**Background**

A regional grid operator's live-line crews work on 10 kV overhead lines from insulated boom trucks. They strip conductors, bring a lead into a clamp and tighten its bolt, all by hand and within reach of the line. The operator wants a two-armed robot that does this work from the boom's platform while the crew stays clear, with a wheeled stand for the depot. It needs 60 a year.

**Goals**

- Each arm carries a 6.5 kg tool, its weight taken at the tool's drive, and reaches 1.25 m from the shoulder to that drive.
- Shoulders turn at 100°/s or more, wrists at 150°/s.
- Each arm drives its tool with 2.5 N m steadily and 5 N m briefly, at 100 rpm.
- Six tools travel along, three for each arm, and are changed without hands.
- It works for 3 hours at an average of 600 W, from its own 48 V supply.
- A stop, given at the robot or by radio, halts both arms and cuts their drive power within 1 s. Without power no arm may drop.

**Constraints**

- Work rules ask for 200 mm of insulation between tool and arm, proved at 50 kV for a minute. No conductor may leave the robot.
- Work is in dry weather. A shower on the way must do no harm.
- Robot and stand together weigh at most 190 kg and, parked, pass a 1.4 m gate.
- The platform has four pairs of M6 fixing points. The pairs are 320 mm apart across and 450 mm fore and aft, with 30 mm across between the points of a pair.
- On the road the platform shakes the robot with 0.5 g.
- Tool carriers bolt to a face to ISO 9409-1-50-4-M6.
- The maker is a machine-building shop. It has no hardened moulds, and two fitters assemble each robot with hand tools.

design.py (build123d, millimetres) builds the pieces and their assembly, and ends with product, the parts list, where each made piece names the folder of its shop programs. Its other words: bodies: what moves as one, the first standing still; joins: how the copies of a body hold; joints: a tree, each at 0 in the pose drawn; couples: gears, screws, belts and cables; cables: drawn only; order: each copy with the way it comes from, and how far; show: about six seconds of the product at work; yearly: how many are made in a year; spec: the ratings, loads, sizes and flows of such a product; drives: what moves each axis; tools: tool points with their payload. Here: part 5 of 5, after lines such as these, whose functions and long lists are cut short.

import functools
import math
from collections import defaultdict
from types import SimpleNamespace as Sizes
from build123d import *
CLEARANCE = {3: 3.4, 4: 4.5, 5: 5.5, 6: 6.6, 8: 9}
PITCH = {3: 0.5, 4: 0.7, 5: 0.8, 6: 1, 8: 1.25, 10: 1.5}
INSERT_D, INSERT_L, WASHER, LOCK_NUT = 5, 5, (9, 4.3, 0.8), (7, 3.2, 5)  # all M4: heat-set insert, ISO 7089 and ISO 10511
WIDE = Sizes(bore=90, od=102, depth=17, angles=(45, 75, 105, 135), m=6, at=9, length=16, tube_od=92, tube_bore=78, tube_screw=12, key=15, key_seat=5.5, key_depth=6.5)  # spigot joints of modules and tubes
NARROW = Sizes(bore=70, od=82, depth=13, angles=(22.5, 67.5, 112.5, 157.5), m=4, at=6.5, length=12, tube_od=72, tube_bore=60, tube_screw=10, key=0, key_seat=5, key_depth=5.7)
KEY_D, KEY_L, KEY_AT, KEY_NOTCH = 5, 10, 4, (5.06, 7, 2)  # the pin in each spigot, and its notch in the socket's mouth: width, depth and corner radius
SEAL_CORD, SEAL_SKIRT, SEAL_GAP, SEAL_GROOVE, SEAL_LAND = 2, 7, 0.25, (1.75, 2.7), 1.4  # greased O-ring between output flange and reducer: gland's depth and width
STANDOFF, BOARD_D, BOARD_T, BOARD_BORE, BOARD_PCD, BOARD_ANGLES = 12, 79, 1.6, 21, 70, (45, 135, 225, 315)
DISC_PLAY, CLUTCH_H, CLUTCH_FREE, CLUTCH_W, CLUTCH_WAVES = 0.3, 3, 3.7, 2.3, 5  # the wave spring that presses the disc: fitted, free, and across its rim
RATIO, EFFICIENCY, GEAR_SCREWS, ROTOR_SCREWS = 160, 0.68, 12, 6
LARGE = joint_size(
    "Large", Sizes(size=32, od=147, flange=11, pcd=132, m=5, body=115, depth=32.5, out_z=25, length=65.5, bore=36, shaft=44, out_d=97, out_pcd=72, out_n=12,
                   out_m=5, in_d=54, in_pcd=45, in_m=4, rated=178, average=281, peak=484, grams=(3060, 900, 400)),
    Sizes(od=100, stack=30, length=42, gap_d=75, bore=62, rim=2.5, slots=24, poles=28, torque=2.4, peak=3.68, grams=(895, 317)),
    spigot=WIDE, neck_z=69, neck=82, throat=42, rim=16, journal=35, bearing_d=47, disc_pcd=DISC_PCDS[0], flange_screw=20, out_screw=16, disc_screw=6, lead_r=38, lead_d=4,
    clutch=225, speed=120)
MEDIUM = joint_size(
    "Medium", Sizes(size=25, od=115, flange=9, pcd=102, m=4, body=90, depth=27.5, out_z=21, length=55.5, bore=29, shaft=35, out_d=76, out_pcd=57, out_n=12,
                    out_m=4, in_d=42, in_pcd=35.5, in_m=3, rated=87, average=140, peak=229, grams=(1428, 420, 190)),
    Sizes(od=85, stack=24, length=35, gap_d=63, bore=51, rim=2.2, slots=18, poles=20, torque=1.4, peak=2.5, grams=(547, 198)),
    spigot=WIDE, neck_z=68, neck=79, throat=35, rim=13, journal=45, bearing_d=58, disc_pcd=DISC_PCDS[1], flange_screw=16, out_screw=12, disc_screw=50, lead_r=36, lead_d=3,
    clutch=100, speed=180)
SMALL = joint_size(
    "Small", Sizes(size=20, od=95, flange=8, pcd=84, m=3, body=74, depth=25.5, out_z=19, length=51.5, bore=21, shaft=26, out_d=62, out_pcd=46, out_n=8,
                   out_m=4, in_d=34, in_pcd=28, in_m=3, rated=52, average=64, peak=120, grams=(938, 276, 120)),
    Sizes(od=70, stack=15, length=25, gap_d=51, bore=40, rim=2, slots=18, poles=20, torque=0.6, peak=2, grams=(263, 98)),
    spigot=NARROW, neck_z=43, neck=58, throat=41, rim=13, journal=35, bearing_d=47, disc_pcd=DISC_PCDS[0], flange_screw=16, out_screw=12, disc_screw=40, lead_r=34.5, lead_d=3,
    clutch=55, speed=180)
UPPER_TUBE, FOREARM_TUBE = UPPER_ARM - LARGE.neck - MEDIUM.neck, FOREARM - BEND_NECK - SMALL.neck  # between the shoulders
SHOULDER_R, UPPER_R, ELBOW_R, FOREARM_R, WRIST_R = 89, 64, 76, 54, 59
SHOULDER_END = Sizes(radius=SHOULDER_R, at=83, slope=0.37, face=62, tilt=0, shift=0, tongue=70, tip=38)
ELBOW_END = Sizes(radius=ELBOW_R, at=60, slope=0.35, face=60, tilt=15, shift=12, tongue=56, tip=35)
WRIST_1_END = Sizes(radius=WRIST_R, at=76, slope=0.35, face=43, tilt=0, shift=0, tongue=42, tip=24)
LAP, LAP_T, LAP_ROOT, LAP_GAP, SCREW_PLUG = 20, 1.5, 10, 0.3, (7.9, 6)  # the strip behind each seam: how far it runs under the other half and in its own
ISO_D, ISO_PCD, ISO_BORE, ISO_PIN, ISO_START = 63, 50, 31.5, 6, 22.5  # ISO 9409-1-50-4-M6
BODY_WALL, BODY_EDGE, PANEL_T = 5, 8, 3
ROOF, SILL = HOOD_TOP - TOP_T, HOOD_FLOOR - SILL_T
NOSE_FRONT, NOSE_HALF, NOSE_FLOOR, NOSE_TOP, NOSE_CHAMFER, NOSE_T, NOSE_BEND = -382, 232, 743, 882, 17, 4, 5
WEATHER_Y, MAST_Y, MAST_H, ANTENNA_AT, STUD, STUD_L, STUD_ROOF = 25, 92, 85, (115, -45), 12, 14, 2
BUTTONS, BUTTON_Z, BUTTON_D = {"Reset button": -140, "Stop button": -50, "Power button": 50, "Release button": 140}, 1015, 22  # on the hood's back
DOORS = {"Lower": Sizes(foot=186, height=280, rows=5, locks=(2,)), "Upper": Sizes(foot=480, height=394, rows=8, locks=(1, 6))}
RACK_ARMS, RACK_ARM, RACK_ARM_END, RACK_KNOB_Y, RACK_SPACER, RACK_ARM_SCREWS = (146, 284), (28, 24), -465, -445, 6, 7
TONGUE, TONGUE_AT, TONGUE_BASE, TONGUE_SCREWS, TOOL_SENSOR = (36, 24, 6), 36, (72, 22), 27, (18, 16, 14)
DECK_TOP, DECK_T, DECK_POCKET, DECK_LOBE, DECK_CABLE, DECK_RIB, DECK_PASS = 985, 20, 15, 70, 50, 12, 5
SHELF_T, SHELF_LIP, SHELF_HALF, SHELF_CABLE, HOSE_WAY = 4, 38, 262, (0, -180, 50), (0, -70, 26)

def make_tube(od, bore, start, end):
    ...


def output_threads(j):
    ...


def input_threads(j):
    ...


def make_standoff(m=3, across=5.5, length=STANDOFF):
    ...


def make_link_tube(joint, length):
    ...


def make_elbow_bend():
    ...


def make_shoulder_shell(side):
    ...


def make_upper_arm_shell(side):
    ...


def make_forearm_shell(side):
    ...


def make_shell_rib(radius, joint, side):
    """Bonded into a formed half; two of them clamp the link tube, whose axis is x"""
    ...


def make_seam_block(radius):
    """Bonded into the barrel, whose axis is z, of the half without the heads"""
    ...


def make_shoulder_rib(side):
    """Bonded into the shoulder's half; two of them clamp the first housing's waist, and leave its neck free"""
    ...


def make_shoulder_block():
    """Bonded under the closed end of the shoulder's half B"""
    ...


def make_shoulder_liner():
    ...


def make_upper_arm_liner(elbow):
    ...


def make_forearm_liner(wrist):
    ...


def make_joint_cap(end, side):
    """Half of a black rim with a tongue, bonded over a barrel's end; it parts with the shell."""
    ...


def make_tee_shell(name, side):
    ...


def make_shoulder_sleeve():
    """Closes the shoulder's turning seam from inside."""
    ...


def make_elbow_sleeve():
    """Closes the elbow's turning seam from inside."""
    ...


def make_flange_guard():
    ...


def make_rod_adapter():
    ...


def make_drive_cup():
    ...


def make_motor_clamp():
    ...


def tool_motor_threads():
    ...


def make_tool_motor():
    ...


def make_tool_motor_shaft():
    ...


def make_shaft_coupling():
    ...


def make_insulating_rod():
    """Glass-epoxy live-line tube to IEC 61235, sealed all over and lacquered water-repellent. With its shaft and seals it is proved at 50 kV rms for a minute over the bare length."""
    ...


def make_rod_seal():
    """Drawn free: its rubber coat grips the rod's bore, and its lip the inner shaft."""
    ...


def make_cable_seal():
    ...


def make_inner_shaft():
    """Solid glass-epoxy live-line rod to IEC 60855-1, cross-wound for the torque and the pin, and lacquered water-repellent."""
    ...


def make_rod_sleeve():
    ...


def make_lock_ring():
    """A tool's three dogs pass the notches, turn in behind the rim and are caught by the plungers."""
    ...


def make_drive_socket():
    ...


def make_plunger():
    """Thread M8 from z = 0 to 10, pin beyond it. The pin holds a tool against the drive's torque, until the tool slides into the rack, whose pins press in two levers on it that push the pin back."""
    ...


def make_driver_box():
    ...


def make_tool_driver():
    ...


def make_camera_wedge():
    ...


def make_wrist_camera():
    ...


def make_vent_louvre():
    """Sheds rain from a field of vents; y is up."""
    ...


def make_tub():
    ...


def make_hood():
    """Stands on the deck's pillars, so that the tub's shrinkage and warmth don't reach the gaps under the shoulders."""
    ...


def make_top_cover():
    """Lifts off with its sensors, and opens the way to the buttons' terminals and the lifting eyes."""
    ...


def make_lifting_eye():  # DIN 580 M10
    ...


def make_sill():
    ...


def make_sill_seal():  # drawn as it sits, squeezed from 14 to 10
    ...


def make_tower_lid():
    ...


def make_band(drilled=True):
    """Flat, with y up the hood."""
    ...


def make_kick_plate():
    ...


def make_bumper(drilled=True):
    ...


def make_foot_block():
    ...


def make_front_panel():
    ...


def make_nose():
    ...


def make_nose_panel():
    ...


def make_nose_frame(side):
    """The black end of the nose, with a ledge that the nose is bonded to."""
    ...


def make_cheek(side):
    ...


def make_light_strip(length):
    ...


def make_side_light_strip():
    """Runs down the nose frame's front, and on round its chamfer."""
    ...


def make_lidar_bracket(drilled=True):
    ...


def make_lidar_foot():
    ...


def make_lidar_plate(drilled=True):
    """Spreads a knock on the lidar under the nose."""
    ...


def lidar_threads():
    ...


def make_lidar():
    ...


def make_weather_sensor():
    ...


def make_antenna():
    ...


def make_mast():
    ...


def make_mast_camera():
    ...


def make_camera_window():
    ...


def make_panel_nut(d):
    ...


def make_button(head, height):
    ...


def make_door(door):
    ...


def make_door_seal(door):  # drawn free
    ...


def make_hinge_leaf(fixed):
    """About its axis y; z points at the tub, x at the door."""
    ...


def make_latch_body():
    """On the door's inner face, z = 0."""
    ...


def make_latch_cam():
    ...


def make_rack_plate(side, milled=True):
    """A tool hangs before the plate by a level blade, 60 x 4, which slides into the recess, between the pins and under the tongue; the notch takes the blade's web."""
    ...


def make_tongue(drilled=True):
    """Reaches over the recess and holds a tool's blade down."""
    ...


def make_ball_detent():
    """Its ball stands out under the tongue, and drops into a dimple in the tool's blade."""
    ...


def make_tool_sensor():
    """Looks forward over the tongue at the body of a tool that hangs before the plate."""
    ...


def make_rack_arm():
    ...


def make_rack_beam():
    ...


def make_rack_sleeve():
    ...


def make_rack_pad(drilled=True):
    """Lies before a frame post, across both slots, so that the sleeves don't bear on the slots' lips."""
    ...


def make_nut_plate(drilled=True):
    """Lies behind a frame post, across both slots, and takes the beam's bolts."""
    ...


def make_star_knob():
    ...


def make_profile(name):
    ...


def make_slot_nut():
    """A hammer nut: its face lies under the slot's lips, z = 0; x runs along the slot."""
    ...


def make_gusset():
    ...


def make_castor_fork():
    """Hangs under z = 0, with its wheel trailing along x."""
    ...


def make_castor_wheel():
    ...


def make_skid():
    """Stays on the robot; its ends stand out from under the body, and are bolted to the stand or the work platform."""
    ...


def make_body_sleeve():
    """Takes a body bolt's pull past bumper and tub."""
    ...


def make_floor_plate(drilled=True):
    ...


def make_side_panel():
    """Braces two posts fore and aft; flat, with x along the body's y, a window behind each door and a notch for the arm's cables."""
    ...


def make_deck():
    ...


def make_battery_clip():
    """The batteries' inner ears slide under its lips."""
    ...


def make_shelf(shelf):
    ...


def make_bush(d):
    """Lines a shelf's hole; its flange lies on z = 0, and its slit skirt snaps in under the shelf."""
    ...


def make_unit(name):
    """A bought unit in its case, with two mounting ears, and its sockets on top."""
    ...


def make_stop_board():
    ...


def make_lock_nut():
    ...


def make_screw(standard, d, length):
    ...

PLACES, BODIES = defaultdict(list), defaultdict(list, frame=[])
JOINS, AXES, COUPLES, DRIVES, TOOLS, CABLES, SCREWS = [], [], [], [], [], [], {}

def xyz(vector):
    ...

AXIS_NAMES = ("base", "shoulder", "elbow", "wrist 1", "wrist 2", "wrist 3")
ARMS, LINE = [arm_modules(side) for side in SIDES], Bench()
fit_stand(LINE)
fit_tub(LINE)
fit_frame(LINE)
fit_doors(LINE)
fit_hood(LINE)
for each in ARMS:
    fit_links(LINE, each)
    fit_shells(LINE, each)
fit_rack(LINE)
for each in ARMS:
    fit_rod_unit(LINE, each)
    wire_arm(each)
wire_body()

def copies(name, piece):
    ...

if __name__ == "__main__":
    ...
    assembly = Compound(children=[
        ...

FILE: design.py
        *copies("Forearm tube", make_link_tube(NARROW, FOREARM_TUBE)),  # Forearm tube
        *copies("Elbow bend", make_elbow_bend()),  # Elbow bend
        *copies("Upper arm shell A", make_upper_arm_shell(1)),  # Upper arm shell A
        *copies("Forearm shell A", make_forearm_shell(1)),  # Forearm shell A
        *copies("Shoulder shell A", make_shoulder_shell(1)),  # Shoulder shell A
        *copies("Shoulder liner", make_shoulder_liner()),  # Shoulder liner

        *copies("Upper arm root liner", make_upper_arm_liner(elbow=False)),  # Upper arm root liner
        *copies("Upper arm end liner", make_upper_arm_liner(elbow=True)),  # Upper arm end liner
        *copies("Forearm root liner", make_forearm_liner(wrist=False)),  # Forearm root liner
        *copies("Forearm end liner", make_forearm_liner(wrist=True)),  # Forearm end liner
        *copies("Wrist 2 shell A", make_tee_shell("Wrist 2", 1)),  # Wrist 2 shell A
        *copies("Wrist 3 shell A", make_tee_shell("Wrist 3", 1)),  # Wrist 3 shell A
        *copies("Upper arm shell B", make_upper_arm_shell(-1)),  # Upper arm shell B
        *copies("Forearm shell B", make_forearm_shell(-1)),  # Forearm shell B
        *copies("Shoulder shell B", make_shoulder_shell(-1)),  # Shoulder shell B
        *copies("Shoulder rib B", make_shoulder_rib(-1)),  # Shoulder rib B
        *copies("Shoulder block B", make_shoulder_block()),  # Shoulder block B
        *copies("Wrist 2 shell B", make_tee_shell("Wrist 2", -1)),  # Wrist 2 shell B
        *copies("Wrist 3 shell B", make_tee_shell("Wrist 3", -1)),  # Wrist 3 shell B
        *copies("Upper arm rib B", make_shell_rib(UPPER_R, WIDE, -1)),  # Upper arm rib B
        *copies("Forearm rib B", make_shell_rib(FOREARM_R, NARROW, -1)),  # Forearm rib B
        *copies("Elbow block B", make_seam_block(ELBOW_R)),  # Elbow block B
        *copies("Wrist block B", make_seam_block(WRIST_R)),  # Wrist block B
        *copies("Shoulder cap A", make_joint_cap(SHOULDER_END, 1)),  # Shoulder cap A
        *copies("Shoulder cap B", make_joint_cap(SHOULDER_END, -1)),  # Shoulder cap B
        *copies("Elbow cap A", make_joint_cap(ELBOW_END, 1)),  # Elbow cap A
        *copies("Elbow cap B", make_joint_cap(ELBOW_END, -1)),  # Elbow cap B
        *copies("Wrist cap A", make_joint_cap(WRIST_1_END, 1)),  # Wrist cap A
        *copies("Wrist cap B", make_joint_cap(WRIST_1_END, -1)),  # Wrist cap B
        *copies("Shoulder sleeve", make_shoulder_sleeve()),  # Shoulder sleeve
        *copies("Elbow sleeve", make_elbow_sleeve()),  # Elbow sleeve
        *copies("Flange guard", make_flange_guard()),  # Flange guard
        *copies("Screw plug", make_tube(SCREW_PLUG[0], 0, 0, SCREW_PLUG[1])),  # Screw plug
        *copies("Rod adapter", make_rod_adapter()),  # Rod adapter
        *copies("Drive cup", make_drive_cup()),  # Drive cup
        *copies("Motor clamp", make_motor_clamp()),  # Motor clamp
        *copies("Shaft coupling", make_shaft_coupling()),  # Shaft coupling
        *copies("Insulating rod", make_insulating_rod()),  # Insulating rod
        *copies("Inner shaft", make_inner_shaft()),  # Inner shaft
        *copies("Rod sleeve", make_rod_sleeve()),  # Rod sleeve
        *copies("Lock ring", make_lock_ring()),  # Lock ring
        *copies("Drive socket", make_drive_socket()),  # Drive socket
        *copies("Driver box", make_driver_box()),  # Driver box
        *copies("Camera wedge", make_camera_wedge()),  # Camera wedge
        *copies("Tool motor", make_tool_motor()),  # Tool motor
        *copies("Tool motor shaft", make_tool_motor_shaft()),  # Tool motor shaft
        *copies("Tool driver", make_tool_driver()),  # Tool driver
        *copies("Wrist camera", make_wrist_camera()),  # Wrist camera
        *copies("Plunger", make_plunger()),  # Plunger
        *copies("Rod seal", make_rod_seal()),  # Rod seal
        *copies("Cable seal", make_cable_seal()),  # Cable seal
        *copies("Flange dowel", make_tube(ISO_PIN, 0, 0, 16)),  # Flange dowel
        *copies("Socket pin", make_tube(4, 0, 0, 30)),  # Socket pin
        *copies("Tub", make_tub()),  # Tub
        *copies("Hood", make_hood()),  # Hood
        *copies("Sill", make_sill()),  # Sill
        *copies("Sill seal", make_sill_seal()),  # Sill seal
        *copies("Top cover", make_top_cover()),  # Top cover
        *copies("Hood pillar", make_standoff(6, 10, ROOF - BODY_WALL - DECK_TOP)),  # Hood pillar
        *copies("Lifting eye", make_lifting_eye()),  # Lifting eye
        *copies("Vent louvre", make_vent_louvre()),  # Vent louvre
        *copies("Tower lid", make_tower_lid()),  # Tower lid
        *copies("Band", make_band()),  # Band
        *copies("Kick plate", make_kick_plate()),  # Kick plate
        *copies("Front panel", make_front_panel()),  # Front panel
        *copies("Bumper", make_bumper()),  # Bumper
        *copies("Nose", make_nose()),  # Nose
        *copies("Nose panel", make_nose_panel()),  # Nose panel
        *copies("Left nose frame", make_nose_frame(-1)),  # Left nose frame
        *copies("Left cheek", make_cheek(-1)),  # Left cheek
        *copies("Right nose frame", make_nose_frame(1)),  # Right nose frame
        *copies("Right cheek", make_cheek(1)),  # Right cheek
        *copies("Lidar bracket", make_lidar_bracket()),  # Lidar bracket
        *copies("Lidar foot", make_lidar_foot()),  # Lidar foot
        *copies("Lidar plate", make_lidar_plate()),  # Lidar plate
        *copies("Mast", make_mast()),  # Mast
        *copies("Lower door", make_door(DOORS["Lower"])),  # Lower door
        *copies("Upper door", make_door(DOORS["Upper"])),  # Upper door
        *copies("Lower door seal", make_door_seal(DOORS["Lower"])),  # Lower door seal
        *copies("Upper door seal", make_door_seal(DOORS["Upper"])),  # Upper door seal
        *copies("Foot block", make_foot_block()),  # Foot block
        *copies("Front light strip", make_light_strip(2 * NOSE_HALF - 4)),  # Front light strip
        *copies("Side light strip", make_side_light_strip()),  # Side light strip
        *copies("Lidar", make_lidar()),  # Lidar
        *copies("Weather sensor", make_weather_sensor()),  # Weather sensor
        *copies("Antenna", make_antenna()),  # Antenna
        *copies("Mast camera", make_mast_camera()),  # Mast camera
        *copies("Camera window", make_camera_window()),  # Camera window
        *copies("Stop button", make_button(40, 32)),  # Stop button
        *copies("Power button", make_button(24, 20)),  # Power button
        *copies("Reset button", make_button(24, 20)),  # Reset button
        *copies("Release button", make_button(24, 20)),  # Release button
        *copies("Battery isolator", make_button(46, 30)),  # Battery isolator
        *copies("Charge socket", make_button(28, 18)),  # Charge socket
        *copies("Panel nut M12", make_panel_nut(STUD)),  # Panel nut M12
        *copies("Panel nut M22", make_panel_nut(BUTTON_D)),  # Panel nut M22
        *copies("Hinge fixed leaf", make_hinge_leaf(fixed=True)),  # Hinge fixed leaf
        *copies("Hinge door leaf", make_hinge_leaf(fixed=False)),  # Hinge door leaf
        *copies("Latch", make_latch_body()),  # Latch
        *copies("Latch cam", make_latch_cam()),  # Latch cam
        *copies("Left rack plate", make_rack_plate(-1)),  # Left rack plate
        *copies("Right rack plate", make_rack_plate(1)),  # Right rack plate
        *copies("Tongue", make_tongue()),  # Tongue
        *copies("Ball detent", make_ball_detent()),  # Ball detent
        *copies("Rack arm", make_rack_arm()),  # Rack arm
        *copies("Rack beam", make_rack_beam()),  # Rack beam
        *copies("Rack spacer", make_tube(24, CLEARANCE[8], 0, RACK_SPACER)),  # Rack spacer
        *copies("Rack sleeve", make_rack_sleeve()),  # Rack sleeve
        *copies("Rack pad", make_rack_pad()),  # Rack pad
        *copies("Nut plate", make_nut_plate()),  # Nut plate
        *copies("Rack pin", make_tube(5, 0, 0, 24)),  # Rack pin
        *copies("Tool sensor", make_tool_sensor()),  # Tool sensor
        *copies("Star knob", make_star_knob()),  # Star knob
        *copies("Outer rail", make_profile("Outer rail")),  # Outer rail
        *copies("Cross rail", make_profile("Cross rail")),  # Cross rail
        *copies("Inner rail", make_profile("Inner rail")),  # Inner rail
        *copies("Tie", make_profile("Tie")),  # Tie
        *copies("Stand post", make_profile("Stand post")),  # Stand post
        *copies("Top rail", make_profile("Top rail")),  # Top rail
        *copies("Frame post", make_profile("Frame post")),  # Frame post
        *copies("Skid", make_skid()),  # Skid
        *copies("Body sleeve", make_body_sleeve()),  # Body sleeve
        *copies("Battery clip", make_battery_clip()),  # Battery clip
        *copies("Floor plate", make_floor_plate()),  # Floor plate
        *copies("Side panel", make_side_panel()),  # Side panel
        *copies("Deck", make_deck()),  # Deck
        *copies("Battery shelf", make_shelf("Battery")),  # Battery shelf
        *copies("Controller shelf", make_shelf("Controller")),  # Controller shelf
        *copies("Power shelf", make_shelf("Power")),  # Power shelf
        *copies("Cable bush", make_bush(SHELF_CABLE[2])),  # Cable bush
        *copies("Hose bush", make_bush(HOSE_WAY[2])),  # Hose bush
        *copies("Stop board", make_stop_board()),  # Stop board
        *copies("Slot nut", make_slot_nut()),  # Slot nut
        *copies("Gusset", make_gusset()),  # Gusset
        *copies("Castor fork", make_castor_fork()),  # Castor fork
        *copies("Castor wheel", make_castor_wheel()),  # Castor wheel
        *copies("Battery", make_unit("Battery")),  # Battery
        *copies("Radiator", make_unit("Radiator")),  # Radiator
        *copies("Coolant pump", make_unit("Coolant pump")),  # Coolant pump
        *copies("Arm controller", make_unit("Arm controller")),  # Arm controller
        *copies("Computer", make_unit("Computer")),  # Computer
        *copies("Contactor", make_unit("Contactor")),  # Contactor
        *copies("Main fuse", make_unit("Main fuse")),  # Main fuse
        *copies("Auxiliary fuse", make_unit("Auxiliary fuse")),  # Auxiliary fuse
        *copies("Return bar", make_unit("Return bar")),  # Return bar
        *copies("24 V converter", make_unit("24 V converter")),  # 24 V converter
        *copies("12 V converter", make_unit("12 V converter")),  # 12 V converter
        *copies("Brake resistor", make_unit("Brake resistor")),  # Brake resistor
        *copies("Radio", make_unit("Radio")),  # Radio
        *copies("Fuse block", make_unit("Fuse block")),  # Fuse block
        *copies("Safety relay", make_unit("Safety relay")),  # Safety relay
        *copies("Stop receiver", make_unit("Stop receiver")),  # Stop receiver
        *copies("Insert", make_tube(INSERT_D, 4, -INSERT_L, 0)),  # Insert
        *copies("Washer", make_tube(WASHER[0], WASHER[1], 0, WASHER[2])),  # Washer
        *copies("Lock nut", make_lock_nut()),  # Lock nut
        *copies("Countersunk screw M3x10", make_screw("ISO10642", 3, 10)),  # Countersunk screw M3x10
        *copies("Countersunk screw M4x8", make_screw("ISO10642", 4, 8)),  # Countersunk screw M4x8
        *copies("Countersunk screw M4x10", make_screw("ISO10642", 4, 10)),  # Countersunk screw M4x10
        *copies("Countersunk screw M4x12", make_screw("ISO10642", 4, 12)),  # Countersunk screw M4x12
        *copies("Countersunk screw M6x12", make_screw("ISO10642", 6, 12)),  # Countersunk screw M6x12
        *copies("Countersunk screw M6x16", make_screw("ISO10642", 6, 16)),  # Countersunk screw M6x16
        *copies("Countersunk screw M6x30", make_screw("ISO10642", 6, 30)),  # Countersunk screw M6x30
        *copies("Countersunk screw M8x25", make_screw("ISO10642", 8, 25)),  # Countersunk screw M8x25
        *copies("Set screw M4x4", make_screw("ISO4026", 4, 4)),  # Set screw M4x4
        *copies("Set screw M4x6", make_screw("ISO4026", 4, 6)),  # Set screw M4x6
        *copies("Cap screw M3x6", make_screw("ISO4762", 3, 6)),  # Cap screw M3x6
        *copies("Cap screw M3x10", make_screw("ISO4762", 3, 10)),  # Cap screw M3x10
        *copies("Cap screw M3x16", make_screw("ISO4762", 3, 16)),  # Cap screw M3x16
        *copies("Cap screw M3x30", make_screw("ISO4762", 3, 30)),  # Cap screw M3x30
        *copies("Cap screw M3x40", make_screw("ISO4762", 3, 40)),  # Cap screw M3x40
        *copies("Cap screw M3x50", make_screw("ISO4762", 3, 50)),  # Cap screw M3x50
        *copies("Cap screw M4x8", make_screw("ISO4762", 4, 8)),  # Cap screw M4x8
        *copies("Cap screw M4x12", make_screw("ISO4762", 4, 12)),  # Cap screw M4x12
        *copies("Cap screw M4x14", make_screw("ISO4762", 4, 14)),  # Cap screw M4x14
        *copies("Cap screw M4x16", make_screw("ISO4762", 4, 16)),  # Cap screw M4x16
        *copies("Cap screw M4x25", make_screw("ISO4762", 4, 25)),  # Cap screw M4x25
        *copies("Cap screw M5x12", make_screw("ISO4762", 5, 12)),  # Cap screw M5x12
        *copies("Cap screw M5x16", make_screw("ISO4762", 5, 16)),  # Cap screw M5x16
        *copies("Cap screw M5x20", make_screw("ISO4762", 5, 20)),  # Cap screw M5x20
        *copies("Cap screw M6x12", make_screw("ISO4762", 6, 12)),  # Cap screw M6x12
        *copies("Cap screw M6x20", make_screw("ISO4762", 6, 20)),  # Cap screw M6x20
        *copies("Cap screw M6x35", make_screw("ISO4762", 6, 35)),  # Cap screw M6x35
        *copies("Cap screw M6x80", make_screw("ISO4762", 6, 80)),  # Cap screw M6x80
        *copies("Cap screw M8x30", make_screw("ISO4762", 8, 30)),  # Cap screw M8x30
        *copies("Cap screw M8x40", make_screw("ISO4762", 8, 40)),  # Cap screw M8x40
        *copies("Button screw M4x8", make_screw("ISO7380", 4, 8)),  # Button screw M4x8
        *copies("Button screw M4x10", make_screw("ISO7380", 4, 10)),  # Button screw M4x10
        *copies("Button screw M6x10", make_screw("ISO7380", 6, 10)),  # Button screw M6x10
        *copies("Button screw M6x20", make_screw("ISO7380", 6, 20)),  # Button screw M6x20
        *copies("Button screw M8x20", make_screw("ISO7380", 8, 20)),  # Button screw M8x20
        *copies("Tapping screw 3.5x13", make_screw("TAPPING", 3.5, 13)),  # Tapping screw 3.5x13
        *copies("Tapping screw 3.5x16", make_screw("TAPPING", 3.5, 16)),  # Tapping screw 3.5x16
    ])


# ================================================================ product
ALU, HARD_ALU, SHEET, CAST, LAMINATE = "aluminium 6061-T6", "aluminium 7075-T6", "aluminium 5052-H32", "aluminium A356", "filament-wound GRP"
SILVER, GREY, YELLOW, YELLOW_PAINT, BLACK, WHITE, NYLON = "aluminium", "#9a9d94 paint", "#f2b51c plastic", "#f2b51c paint", "#1c1d20 plastic", "#f0eee6 plastic", "white plastic"
RUBBER, GREEN = "black rubber", "#2fe070 plastic"
PIN_BRAKE, TOOL_MOTOR = "spring-applied pin brake solenoid 48 V 3 W", "brushless planetary gear motor 36 mm, 48 V 60 W, 51 to 1, 3 N m, with encoder"
HINGE, LATCH, CASTOR, MAST_CAMERA = "offset door hinge 40, polyamide", "quarter-turn latch with detent and adjustable cam", "swivel castor 80 with brake, plate 60 x 84, 90 kg", "pan and tilt camera 12 V 4 W"


def made(folder, material, finish, **more):
    return {"folder": folder, "material": material, "finish": finish, **more}


def bought(what, finish, grams, **more):
    return {"bought": what, "finish": finish, "grams": grams, **more}


def male(d, start, end, pitch=None):
    return {"male": True, "d": d, "pitch": pitch or PITCH[d], "from": [0, 0, start], "to": [0, 0, end]}


def female(d, holes, pitch=None):
    return [{"male": False, "d": d, "pitch": pitch or PITCH[d], "from": xyz(start), "to": xyz(end)} for start, end in holes]


def reducer(j):
    return f"strain wave reducer, high-torque hollow unit {j.gear.size}, {RATIO} to 1, {j.gear.rated} N m at 2000 rpm, {j.gear.average} N m average, bore {j.gear.bore}"


def motor(j):
    return f"frameless servo motor kit {j.motor.od} x {j.motor.stack}, 48 V, {j.motor.torque} N m"


def wave_spring(j):
    return f"nested wave spring for a {j.journal} shaft, free height {CLUTCH_FREE}, {j.clutch} N at {CLUTCH_H}"


def pose(*angles, spin=0):
    return {f"{arm.name} {axis}": angle for arm in ARMS for axis, angle in zip((*AXIS_NAMES, "spindle"), (*angles, spin))}


product = {
    "name": "Dual-arm live-line work robot",
    "yearly": 60,
    "pieces": {
        "Large housing": made("large_housing", CAST, SILVER),
        "Large output flange": made("large_output_flange", HARD_ALU, SILVER),
        "Large rotor shaft": made("large_rotor_shaft", HARD_ALU, SILVER),
        "Large encoder tube": made("large_encoder_tube", ALU, SILVER),
        "Large reducer housing": bought(reducer(LARGE), "blackened steel", LARGE.gear.grams[0]),
        "Large reducer output": bought(reducer(LARGE), "steel", LARGE.gear.grams[1], threads=female(LARGE.gear.out_m, output_threads(LARGE))),
        "Large reducer input": bought(reducer(LARGE), "steel", LARGE.gear.grams[2], threads=female(LARGE.gear.in_m, input_threads(LARGE))),
        "Large stator": bought(motor(LARGE), "copper", LARGE.motor.grams[0]),
        "Large rotor": bought(motor(LARGE), "steel", LARGE.motor.grams[1]),
        "Large O-ring": bought(f"O-ring {LARGE.gear.body} x {SEAL_CORD}", RUBBER, 1, material="rubber NBR"),
        "Medium housing": made("medium_housing", CAST, SILVER),
        "Medium output flange": made("medium_output_flange", HARD_ALU, SILVER),
        "Medium rotor shaft": made("medium_rotor_shaft", HARD_ALU, SILVER),
        "Medium encoder tube": made("medium_encoder_tube", ALU, SILVER),
        "Medium reducer housing": bought(reducer(MEDIUM), "blackened steel", MEDIUM.gear.grams[0]),
        "Medium reducer output": bought(reducer(MEDIUM), "steel", MEDIUM.gear.grams[1], threads=female(MEDIUM.gear.out_m, output_threads(MEDIUM))),
        "Medium reducer input": bought(reducer(MEDIUM), "steel", MEDIUM.gear.grams[2], threads=female(MEDIUM.gear.in_m, input_threads(MEDIUM))),
        "Medium stator": bought(motor(MEDIUM), "copper", MEDIUM.motor.grams[0]),
        "Medium rotor": bought(motor(MEDIUM), "steel", MEDIUM.motor.grams[1]),
        "Medium O-ring": bought(f"O-ring {MEDIUM.gear.body} x {SEAL_CORD}", RUBBER, 1, material="rubber NBR"),
        "Small housing": made("small_housing", CAST, SILVER),
        "Small output flange": made("small_output_flange", HARD_ALU, SILVER),
        "Small rotor shaft": made("small_rotor_shaft", HARD_ALU, SILVER),
        "Small encoder tube": made("small_encoder_tube", ALU, SILVER),
        "Small reducer housing": bought(reducer(SMALL), "blackened steel", SMALL.gear.grams[0]),
        "Small reducer output": bought(reducer(SMALL), "steel", SMALL.gear.grams[1], threads=female(SMALL.gear.out_m, output_threads(SMALL))),
        "Small reducer input": bought(reducer(SMALL), "steel", SMALL.gear.grams[2], threads=female(SMALL.gear.in_m, input_threads(SMALL))),
        "Small stator": bought(motor(SMALL), "copper", SMALL.motor.grams[0]),
        "Small rotor": bought(motor(SMALL), "steel", SMALL.motor.grams[1]),
        "Small O-ring": bought(f"O-ring {SMALL.gear.body} x {SEAL_CORD}", RUBBER, 1, material="rubber NBR"),
        "Large clutch spring": bought(wave_spring(LARGE), "stainless steel", 3),
        "Medium clutch spring": bought(wave_spring(MEDIUM), "stainless steel", 3),
        "Small clutch spring": bought(wave_spring(SMALL), "stainless steel", 3),
        "Tool flange": made("tool_flange", HARD_ALU, SILVER),
        "Brake disc 35": made("brake_disc_35", "phosphor bronze", "bronze"),
        "Brake disc 45": made("brake_disc_45", "phosphor bronze", "bronze"),
        "Joint cover": made("joint_cover", ALU, SILVER),
        "Cover gasket": made("cover_gasket", "rubber NBR", RUBBER),
        "Drive board": made("drive_board", "FR4", "green"),
        "Bearing 35 outer ring": bought("ball bearing 6807-2RS, 35 x 47 x 7", "steel", 14),
        "Bearing 35 inner ring": bought("ball bearing 6807-2RS, 35 x 47 x 7", "steel", 14),
        "Bearing 45 outer ring": bought("ball bearing 6809-2RS, 45 x 58 x 7", "steel", 20),
        "Bearing 45 inner ring": bought("ball bearing 6809-2RS, 45 x 58 x 7", "steel", 20),
        "Bearing 20 outer ring": bought("ball bearing 6804-2RS, 20 x 32 x 7", "steel", 9),
        "Bearing 20 inner ring": bought("ball bearing 6804-2RS, 20 x 32 x 7", "steel", 9),
        "Bearing 17 outer ring": bought("ball bearing 6703-ZZ, 17 x 23 x 4", "steel", 2),
        "Bearing 17 inner ring": bought("ball bearing 6703-ZZ, 17 x 23 x 4", "steel", 2),
        "Tube bush": bought("flanged polymer bush 13 x 15 x 6", "dark grey plastic", 1),
        "Key pin": {"bought": f"ISO2338 {KEY_D}x{KEY_L}"},
        "Motor encoder ring": bought("magnetic encoder ring 51 x 21 on a steel hub, 64 pole pairs", "dark grey plastic", 22),
        "Motor encoder reader": bought("incremental magnetic encoder read head 3.3 V", BLACK, 1),
        "Output encoder ring": bought("absolute magnetic encoder ring 27 x 17 on a spring clamp hub", "dark grey plastic", 6),
        "Output encoder reader": bought("absolute magnetic encoder read head 3.3 V, 19 bit", BLACK, 1),
        "Brake solenoid": bought(PIN_BRAKE, "zinc steel", 38),
        "Brake pin": bought(PIN_BRAKE, "steel", 3),
        "Standoff": bought("hexagon standoff M3 x 12, male and female", "brass", 3, threads=[male(3, 0, -6), *female(3, [((0, 0, STANDOFF), (0, 0, STANDOFF - 6))])]),
        "Arm foot": made("arm_foot", ALU, SILVER),
        "Foot dowel": {"bought": "ISO2338 8x20"},
        "Upper arm tube": made("upper_arm_tube", ALU, SILVER),
        "Forearm tube": made("forearm_tube", ALU, SILVER),
        "Elbow bend": made("elbow_bend", CAST, SILVER),
        "Upper arm shell A": made("upper_arm_shell_a", "ABS", YELLOW),
        "Forearm shell A": made("forearm_shell_a", "ABS", YELLOW),
        "Shoulder shell A": made("shoulder_shell_a", "ABS", YELLOW),
        "Shoulder liner": made("shoulder_liner", "PA12", NYLON),
        "Upper arm root liner": made("upper_arm_root_liner", "PA12", NYLON),
        "Upper arm end liner": made("upper_arm_end_liner", "PA12", NYLON),
        "Forearm root liner": made("forearm_root_liner", "PA12", NYLON),
        "Forearm end liner": made("forearm_end_liner", "PA12", NYLON),
        "Wrist 2 shell A": made("wrist_2_shell_a", "PA12", YELLOW_PAINT),
        "Wrist 3 shell A": made("wrist_3_shell_a", "PA12", YELLOW_PAINT),
        "Upper arm shell B": made("upper_arm_shell_b", "ABS", YELLOW),
        "Forearm shell B": made("forearm_shell_b", "ABS", YELLOW),
        "Shoulder shell B": made("shoulder_shell_b", "ABS", YELLOW),
        "Shoulder rib B": made("shoulder_rib_b", "PA12", NYLON),
        "Shoulder block B": made("shoulder_block_b", "PA12", NYLON),
        "Wrist 2 shell B": made("wrist_2_shell_b", "PA12", YELLOW_PAINT),
        "Wrist 3 shell B": made("wrist_3_shell_b", "PA12", YELLOW_PAINT),
        "Upper arm rib B": made("upper_arm_rib_b", "PA12", NYLON),
        "Forearm rib B": made("forearm_rib_b", "PA12", NYLON),
        "Elbow block B": made("elbow_block_b", "PA12", NYLON),
        "Wrist block B": made("wrist_block_b", "PA12", NYLON),
        "Shoulder cap A": made("shoulder_cap_a", "PA12", BLACK),
        "Shoulder cap B": made("shoulder_cap_b", "PA12", BLACK),
        "Elbow cap A": made("elbow_cap_a", "PA12", BLACK),
        "Elbow cap B": made("elbow_cap_b", "PA12", BLACK),
        "Wrist cap A": made("wrist_cap_a", "PA12", BLACK),
        "Wrist cap B": made("wrist_cap_b", "PA12", BLACK),
        "Shoulder sleeve": made("shoulder_sleeve", "PA12", BLACK),
        "Elbow sleeve": made("elbow_sleeve", "PA12", BLACK),
        "Flange guard": made("flange_guard", "PA12", BLACK),
        "Screw plug": bought("silicone plug for a 7.5 hole, 6 long", RUBBER, 0.3, material="silicone rubber"),
        "Rod adapter": made("rod_adapter", ALU, SILVER),
        "Drive cup": made("drive_cup", ALU, "black paint"),
        "Motor clamp": made("motor_clamp", ALU, SILVER),
        "Shaft coupling": made("shaft_coupling", ALU, SILVER),
        "Insulating rod": made("insulating_rod", LAMINATE, "#b3303f paint"),
        "Inner shaft": made("inner_shaft", LAMINATE, "#7a5a30 paint"),
        "Rod sleeve": made("rod_sleeve", ALU, GREY),
        "Lock ring": made("lock_ring", ALU, GREY),
        "Drive socket": made("drive_socket", "stainless steel 303", "stainless steel"),
        "Driver box": made("driver_box", "PA12", BLACK),
        "Camera wedge": made("camera_wedge", ALU, SILVER),
        "Tool motor": bought(TOOL_MOTOR, "steel", 340, threads=female(3, tool_motor_threads())),
        "Tool motor shaft": bought(TOOL_MOTOR, "steel", 15),
        "Tool driver": bought("brushless motor driver module 48 V 3 A, fused, CAN with terminator, with a 12 V outlet", "green plastic", 18),
        "Wrist camera": bought("stereo depth camera with Wi-Fi, 12 V 3 W", BLACK, 75),
        "Plunger": bought("slim index plunger M8, pin 4, travel 4, head 10", "stainless steel", 14, threads=[male(8, 0, 10)]),
        "Rod seal": bought("radial shaft seal 12 x 30 x 7", RUBBER, 5, material="rubber NBR"),
        "Cable seal": bought("slit sealing insert for a 24 bore, two cables", RUBBER, 5, material="rubber NBR"),
        "Flange dowel": {"bought": "ISO2338 6x16"},
        "Socket pin": {"bought": "ISO2338 4x30"},
        "Tub": made("tub", "HDPE", YELLOW),
        "Hood": made("hood", "HDPE", YELLOW),
        "Sill": made("sill", "ABS", BLACK),
        "Sill seal": bought("self-adhesive soft foam strip 10 x 14", RUBBER, 12, material="foam"),
        "Top cover": made("top_cover", "ABS", YELLOW),
        "Hood pillar": bought("hexagon standoff M6 x 60, male and female", "zinc steel", 40, threads=[male(6, 0, -12), *female(6, [((0, 0, 60), (0, 0, 48))])]),
        "Lifting eye": bought("lifting eye bolt M10, 230 kg", "zinc steel", 110, threads=[male(10, 0, -17)]),
        "Vent louvre": bought("rain louvre 140 x 140, polyamide", BLACK, 90),
        "Tower lid": made("tower_lid", "ABS", BLACK),
        "Band": made("band", "ABS", BLACK),
        "Kick plate": made("kick_plate", "ABS", BLACK),
        "Front panel": made("front_panel", "ABS", BLACK),
        "Bumper": made("bumper", "ABS", BLACK),
        "Nose": made("nose", "ABS", BLACK),
        "Nose panel": made("nose_panel", "ABS", YELLOW),
        "Left nose frame": made("left_nose_frame", "PA12", BLACK),
        "Left cheek": made("left_cheek", "PA12", YELLOW_PAINT),
        "Right nose frame": made("right_nose_frame", "PA12", BLACK),
        "Right cheek": made("right_cheek", "PA12", YELLOW_PAINT),
        "Lidar bracket": made("lidar_bracket", SHEET, SILVER),
        "Lidar foot": made("lidar_foot", ALU, SILVER),
        "Lidar plate": made("lidar_plate", ALU, SILVER),
        "Mast": made("mast", ALU, SILVER, threads=[male(STUD, -2.5, -STUD_L, 1), *female(STUD, [((0, 0, MAST_H), (0, 0, MAST_H - STUD_L - 2))], 1)]),
        "Lower door": made("lower_door", "ABS", BLACK),
        "Upper door": made("upper_door", "ABS", BLACK),
        "Lower door seal": bought("self-adhesive EPDM foam strip 7 x 3, 820 long", RUBBER, 3, material="foam"),
        "Upper door seal": bought("self-adhesive EPDM foam strip 7 x 3, 1050 long", RUBBER, 4, material="foam"),
        "Foot block": bought("rubber foot 38 x 50 x 22, for M5", RUBBER, 48, material="rubber"),
        "Front light strip": bought("sealed LED strip, green, 24 V 4 W, 460 long", GREEN, 9),
        "Side light strip": bought("sealed LED strip, green, 24 V 1 W, 120 long", GREEN, 2),
        "Lidar": bought("16-line lidar, 76 across, 12 V 9 W", BLACK, 420, threads=female(3, lidar_threads())),
        "Weather sensor": bought("ultrasonic wind and humidity sensor 12 V 1 W", WHITE, 260, threads=[male(STUD, 0, -STUD_L, 1)]),
        "Antenna": bought("GNSS and radio antenna, stud mounted", "#e07818 plastic", 150, threads=[male(STUD, 0, -STUD_L, 1)]),
        "Mast camera": bought(MAST_CAMERA, WHITE, 210, threads=[male(STUD, 0, -STUD_L, 1)]),
        "Camera window": bought(MAST_CAMERA, BLACK, 4),
        "Stop button": bought("emergency stop button 22 mm, two break contacts, 24 V 3 A", "red plastic", 55, threads=[male(BUTTON_D, 0, -STUD_L, 1)]),
        "Power button": bought("latching power switch 22 mm, 48 V 10 A", "green plastic", 40, threads=[male(BUTTON_D, 0, -STUD_L, 1)]),
        "Reset button": bought("push button 22 mm, one make contact, 48 V 3 A", "blue plastic", 35, threads=[male(BUTTON_D, 0, -STUD_L, 1)]),
        "Release button": bought("guarded push button 22 mm, one make contact, 48 V 3 A", WHITE, 35, threads=[male(BUTTON_D, 0, -STUD_L, 1)]),
        "Battery isolator": bought("rotary battery isolator switch, 22 mm neck, 60 V 100 A", "red plastic", 130, threads=[male(BUTTON_D, 0, -STUD_L, 1)]),
        "Charge socket": bought("two-pole charging socket 22 mm with cap, 60 V 20 A", BLACK, 40, threads=[male(BUTTON_D, 0, -STUD_L, 1)]),
        "Panel nut M12": bought("panel nut M12 x 1", "brass", 5, threads=female(STUD, [((0, 0, 0), (0, 0, 4))], 1)),
        "Panel nut M22": bought("panel nut M22 x 1", "brass", 9, threads=female(BUTTON_D, [((0, 0, 0), (0, 0, 4))], 1)),
        "Hinge fixed leaf": bought(HINGE, BLACK, 18),
        "Hinge door leaf": bought(HINGE, BLACK, 7),
        "Latch": bought(LATCH, "zinc steel", 35),
        "Latch cam": bought(LATCH, "#d8d2b0 paint", 25),
        "Left rack plate": made("left_rack_plate", ALU, GREY),
        "Right rack plate": made("right_rack_plate", ALU, GREY),
        "Tongue": made("tongue", ALU, GREY),
        "Ball detent": bought("short ball plunger M4 x 6, 10 N, with thread lock patch", "stainless steel", 0.5, threads=[male(4, 0, TONGUE[2])]),
        "Rack arm": made("rack_arm", ALU, GREY),
        "Rack beam": made("rack_beam", ALU, "black paint"),
        "Rack spacer": bought("aluminium spacer 24 x 9 x 6", SILVER, 6),
        "Rack sleeve": made("rack_sleeve", ALU, SILVER),
        "Rack pad": made("rack_pad", ALU, SILVER),
        "Nut plate": made("nut_plate", ALU, SILVER),
        "Rack pin": {"bought": "ISO2338 5x24"},
        "Tool sensor": bought("diffuse photoelectric switch with background suppression, block type, range 80 mm, PNP, 24 V", SILVER, 12),
        "Star knob": bought("star knob 32, stud M8 x 30", BLACK, 28, threads=[male(8, 0, -30)]),
        "Outer rail": made("outer_rail", "aluminium 6063-T6", SILVER),
        "Cross rail": made("cross_rail", "aluminium 6063-T6", SILVER),
        "Inner rail": made("inner_rail", "aluminium 6063-T6", SILVER),
        "Tie": made("tie", "aluminium 6063-T6", SILVER),
        "Stand post": made("stand_post", "aluminium 6063-T6", SILVER),
        "Top rail": made("top_rail", "aluminium 6063-T6", SILVER),
        "Frame post": made("frame_post", "aluminium 6063-T6", SILVER),
        "Skid": made("skid", ALU, "black paint"),
        "Body sleeve": made("body_sleeve", ALU, SILVER),
        "Battery clip": made("battery_clip", "PA12", NYLON),
        "Floor plate": made("floor_plate", ALU, SILVER),
        "Side panel": made("side_panel", SHEET, SILVER),
        "Deck": made("deck", ALU, SILVER),
        "Battery shelf": made("battery_shelf", SHEET, SILVER),
        "Controller shelf": made("controller_shelf", SHEET, SILVER),
        "Power shelf": made("power_shelf", SHEET, SILVER),
        "Cable bush": bought("snap-in cable bush for a 50 hole, polyamide", BLACK, 3),
        "Hose bush": bought("snap-in cable bush for a 26 hole, polyamide", BLACK, 1),
        "Stop board": made("stop_board", "FR4", "green"),
        "Slot nut": bought("hammer nut M6 for slot 8", "zinc steel", 3, threads=female(6, [((0, 0, 1.5), (0, 0, -4.5))])),
        "Gusset": bought("corner gusset 56 x 56 x 28 for slot 8", SILVER, 53),
        "Castor fork": bought(CASTOR, "black paint", 330),
        "Castor wheel": bought(CASTOR, WHITE, 130),
        "Battery": bought("lithium battery pack 48 V 20 Ah, 60 A, with protection circuit and thermistor", "#2a4f9a plastic", 6800),
        "Radiator": bought("radiator 140 with fan 12 V 3 W", BLACK, 650),
        "Coolant pump": bought("coolant pump with tank, 12 V 8 W", BLACK, 480),
        "Arm controller": bought("six-axis motion controller 48 V 30 A, CAN", SILVER, 1700),
        "Computer": bought("industrial computer 24 V 90 W, with cold plate", SILVER, 2100),
        "Contactor": bought("DC contactor 48 V 100 A with precharge and mirror contact, coil 24 V", BLACK, 340),
        "Main fuse": bought("fuse holder with fuse 63 A, 80 V", BLACK, 80),
        "Auxiliary fuse": bought("fuse holder with slow fuse 7.5 A, 80 V", BLACK, 30),
        "Return bar": bought("covered bus bar 100 A, eight terminals, bonded to its foot", BLACK, 120),
        "24 V converter": bought("DC converter 48 V to 24 V, 10 A", SILVER, 430),
        "12 V converter": bought("DC converter 48 V to 12 V, 5 A", SILVER, 220),
        "Brake resistor": bought("brake resistor 4.7 ohm 200 W, with chopper", "brass", 260),
        "Radio": bought("Wi-Fi router with GNSS and powered ports, 12 V 8 W", "dark grey paint", 260),
        "Fuse block": bought("covered fuse block, five separate ways, fuses 4 x 15 A and 2 A, 80 V", BLACK, 110),

        "Safety relay": bought("two-channel safety relay 24 V 3 W, PL e, cross-fault detection, monitored reset, five guided contacts: one instant, four delayed 0.5 s", YELLOW, 270),
        "Stop receiver": bought("safety radio stop receiver 24 V 2 W, PL d, two contacts", YELLOW, 120),
        "Insert": {"bought": f"INSERT M4x{INSERT_L}"},
        "Washer": {"bought": "ISO7089 M4"},
        "Lock nut": {"bought": "ISO10511 M4"},
        **{name: {"bought": f"{standard} {'M' * standard.startswith('ISO')}{d}x{length}"} for name, (standard, d, length) in SCREWS.items()},
    },
    "bodies": dict(BODIES),
    "joins": JOINS,
    "joints": AXES,
    "couples": COUPLES,
    "drives": DRIVES,
    "tools": TOOLS,
    # 48 V, 63 A: two 20 Ah packs in parallel, through the main fuse and the battery isolator. The drives get it through two contactors in series. Every 48 V load comes back
    #   by a black cable to the return bar, and from there to the packs. The bar's foot ties it to the frame: all the robot's metal floats as one on its insulating boom.
    # Fuse block: 15 A for each arm and for the brake resistor, behind the contactors; 15 A from the charge socket to the main fuse; 2 A for the control rail.
    # 48 V, 15 A to each arm, 30 A for seconds: from its controller on the red cable, a twisted pair of 1.5 mm2, from terminal to terminal through the hollow shafts.
    # 48 V, 7.5 A: from the first contactor's input through the auxiliary fuse and the power button to both converters (3.6 A) and the control rail (1 A).
    #   Cables beyond them have two or more cores.
    # Control rail, on the violet cable of six cores: LOGIC, which stays on in a stop, so that the joints keep count of their turns (they store it as it goes off);
    #   GATES and BRAKES, each through a contact of the safety relay; their return; and the CAN pair, which is terminated in the arm controller and the tool driver.
    # 24 V, 10 A: feeds the computer, and through the stop board the safety relay, the stop receiver, the contactors' coils, the light strips and the tool sensors.
    # 12 V, 5 A: feeds radiator fan, coolant pump and radio; the radio's powered ports feed and read lidar, mast camera and weather sensor.
    # Joint motors (the large ones 0.16 N m/A, 15 A rated, 23 A peak, 3200 rpm; the others 0.11 N m/A, 4800 rpm): the bridge on each joint's drive board, by the amber lead.
    # Brakes (48 V, 3 W): from BRAKES through that board's brake switch, by the black lead; without power a spring pushes the pin between the disc's teeth.
    #   While the release button is held it feeds BRAKES from LOGIC, and the controller frees one joint at a time with the drives dead.
    # Motor and output encoders: read heads soldered to the drive board, on its 3.3 V.
    # Tool motor (3 A) with its encoder, and the wrist camera's supply: the driver in the rod unit's box, at the end of the red and violet cables. The camera sends by Wi-Fi.
    # Stop button and stop receiver: in series in both channels of the safety relay (stop category 1). Its instant contact, LIGHTS, tells the computer, and the motors halt the arms
    #   within 0.4 s, so that the pins fall into standing discs. After 0.5 s it drops both contactors, GATES and BRAKES, so that no software or regenerated power keeps
    #   a joint driven or its brake off. It closes again only on the reset button, and only if both contactors' mirror contacts show them open.
    # Tool sensors: the stop board's rack plugs, and from there by the blue cable to the computer.
    # Coolant, in the clear hoses: pump, the computer's cold plate, radiator, pump.
    "cables": CABLES,
    "order": LINE.steps,
    "show": [{"move": pose(-12, -42, -15, 0, 0, 0), "seconds": 1.2},  # lift the rods clear of the rack
             {"move": pose(-6, -62, -8, 110, 12, 60), "seconds": 1.4},  # turn them up to the line
             {"move": pose(4, -72, -28, 80, -8, 150), "seconds": 1},  # push up onto the clamp
             {"move": pose(4, -72, -28, 80, -8, 150, spin=720), "seconds": 1.2, "light": True},  # drive its bolt
             {"move": pose(-12, -42, -15, 0, 0, 0, spin=720), "seconds": 1.4},
             {"move": pose(0, 0, 0, 0, 0, 0, spin=720), "seconds": 1}],
    "spec": {"grams": 170000,
             "volts": 48, "watts": 600, "run_hours": 3, "mates": [["Tool flange-1", "PCD 50"], ["Tool flange-2", "PCD 50"]]},
}
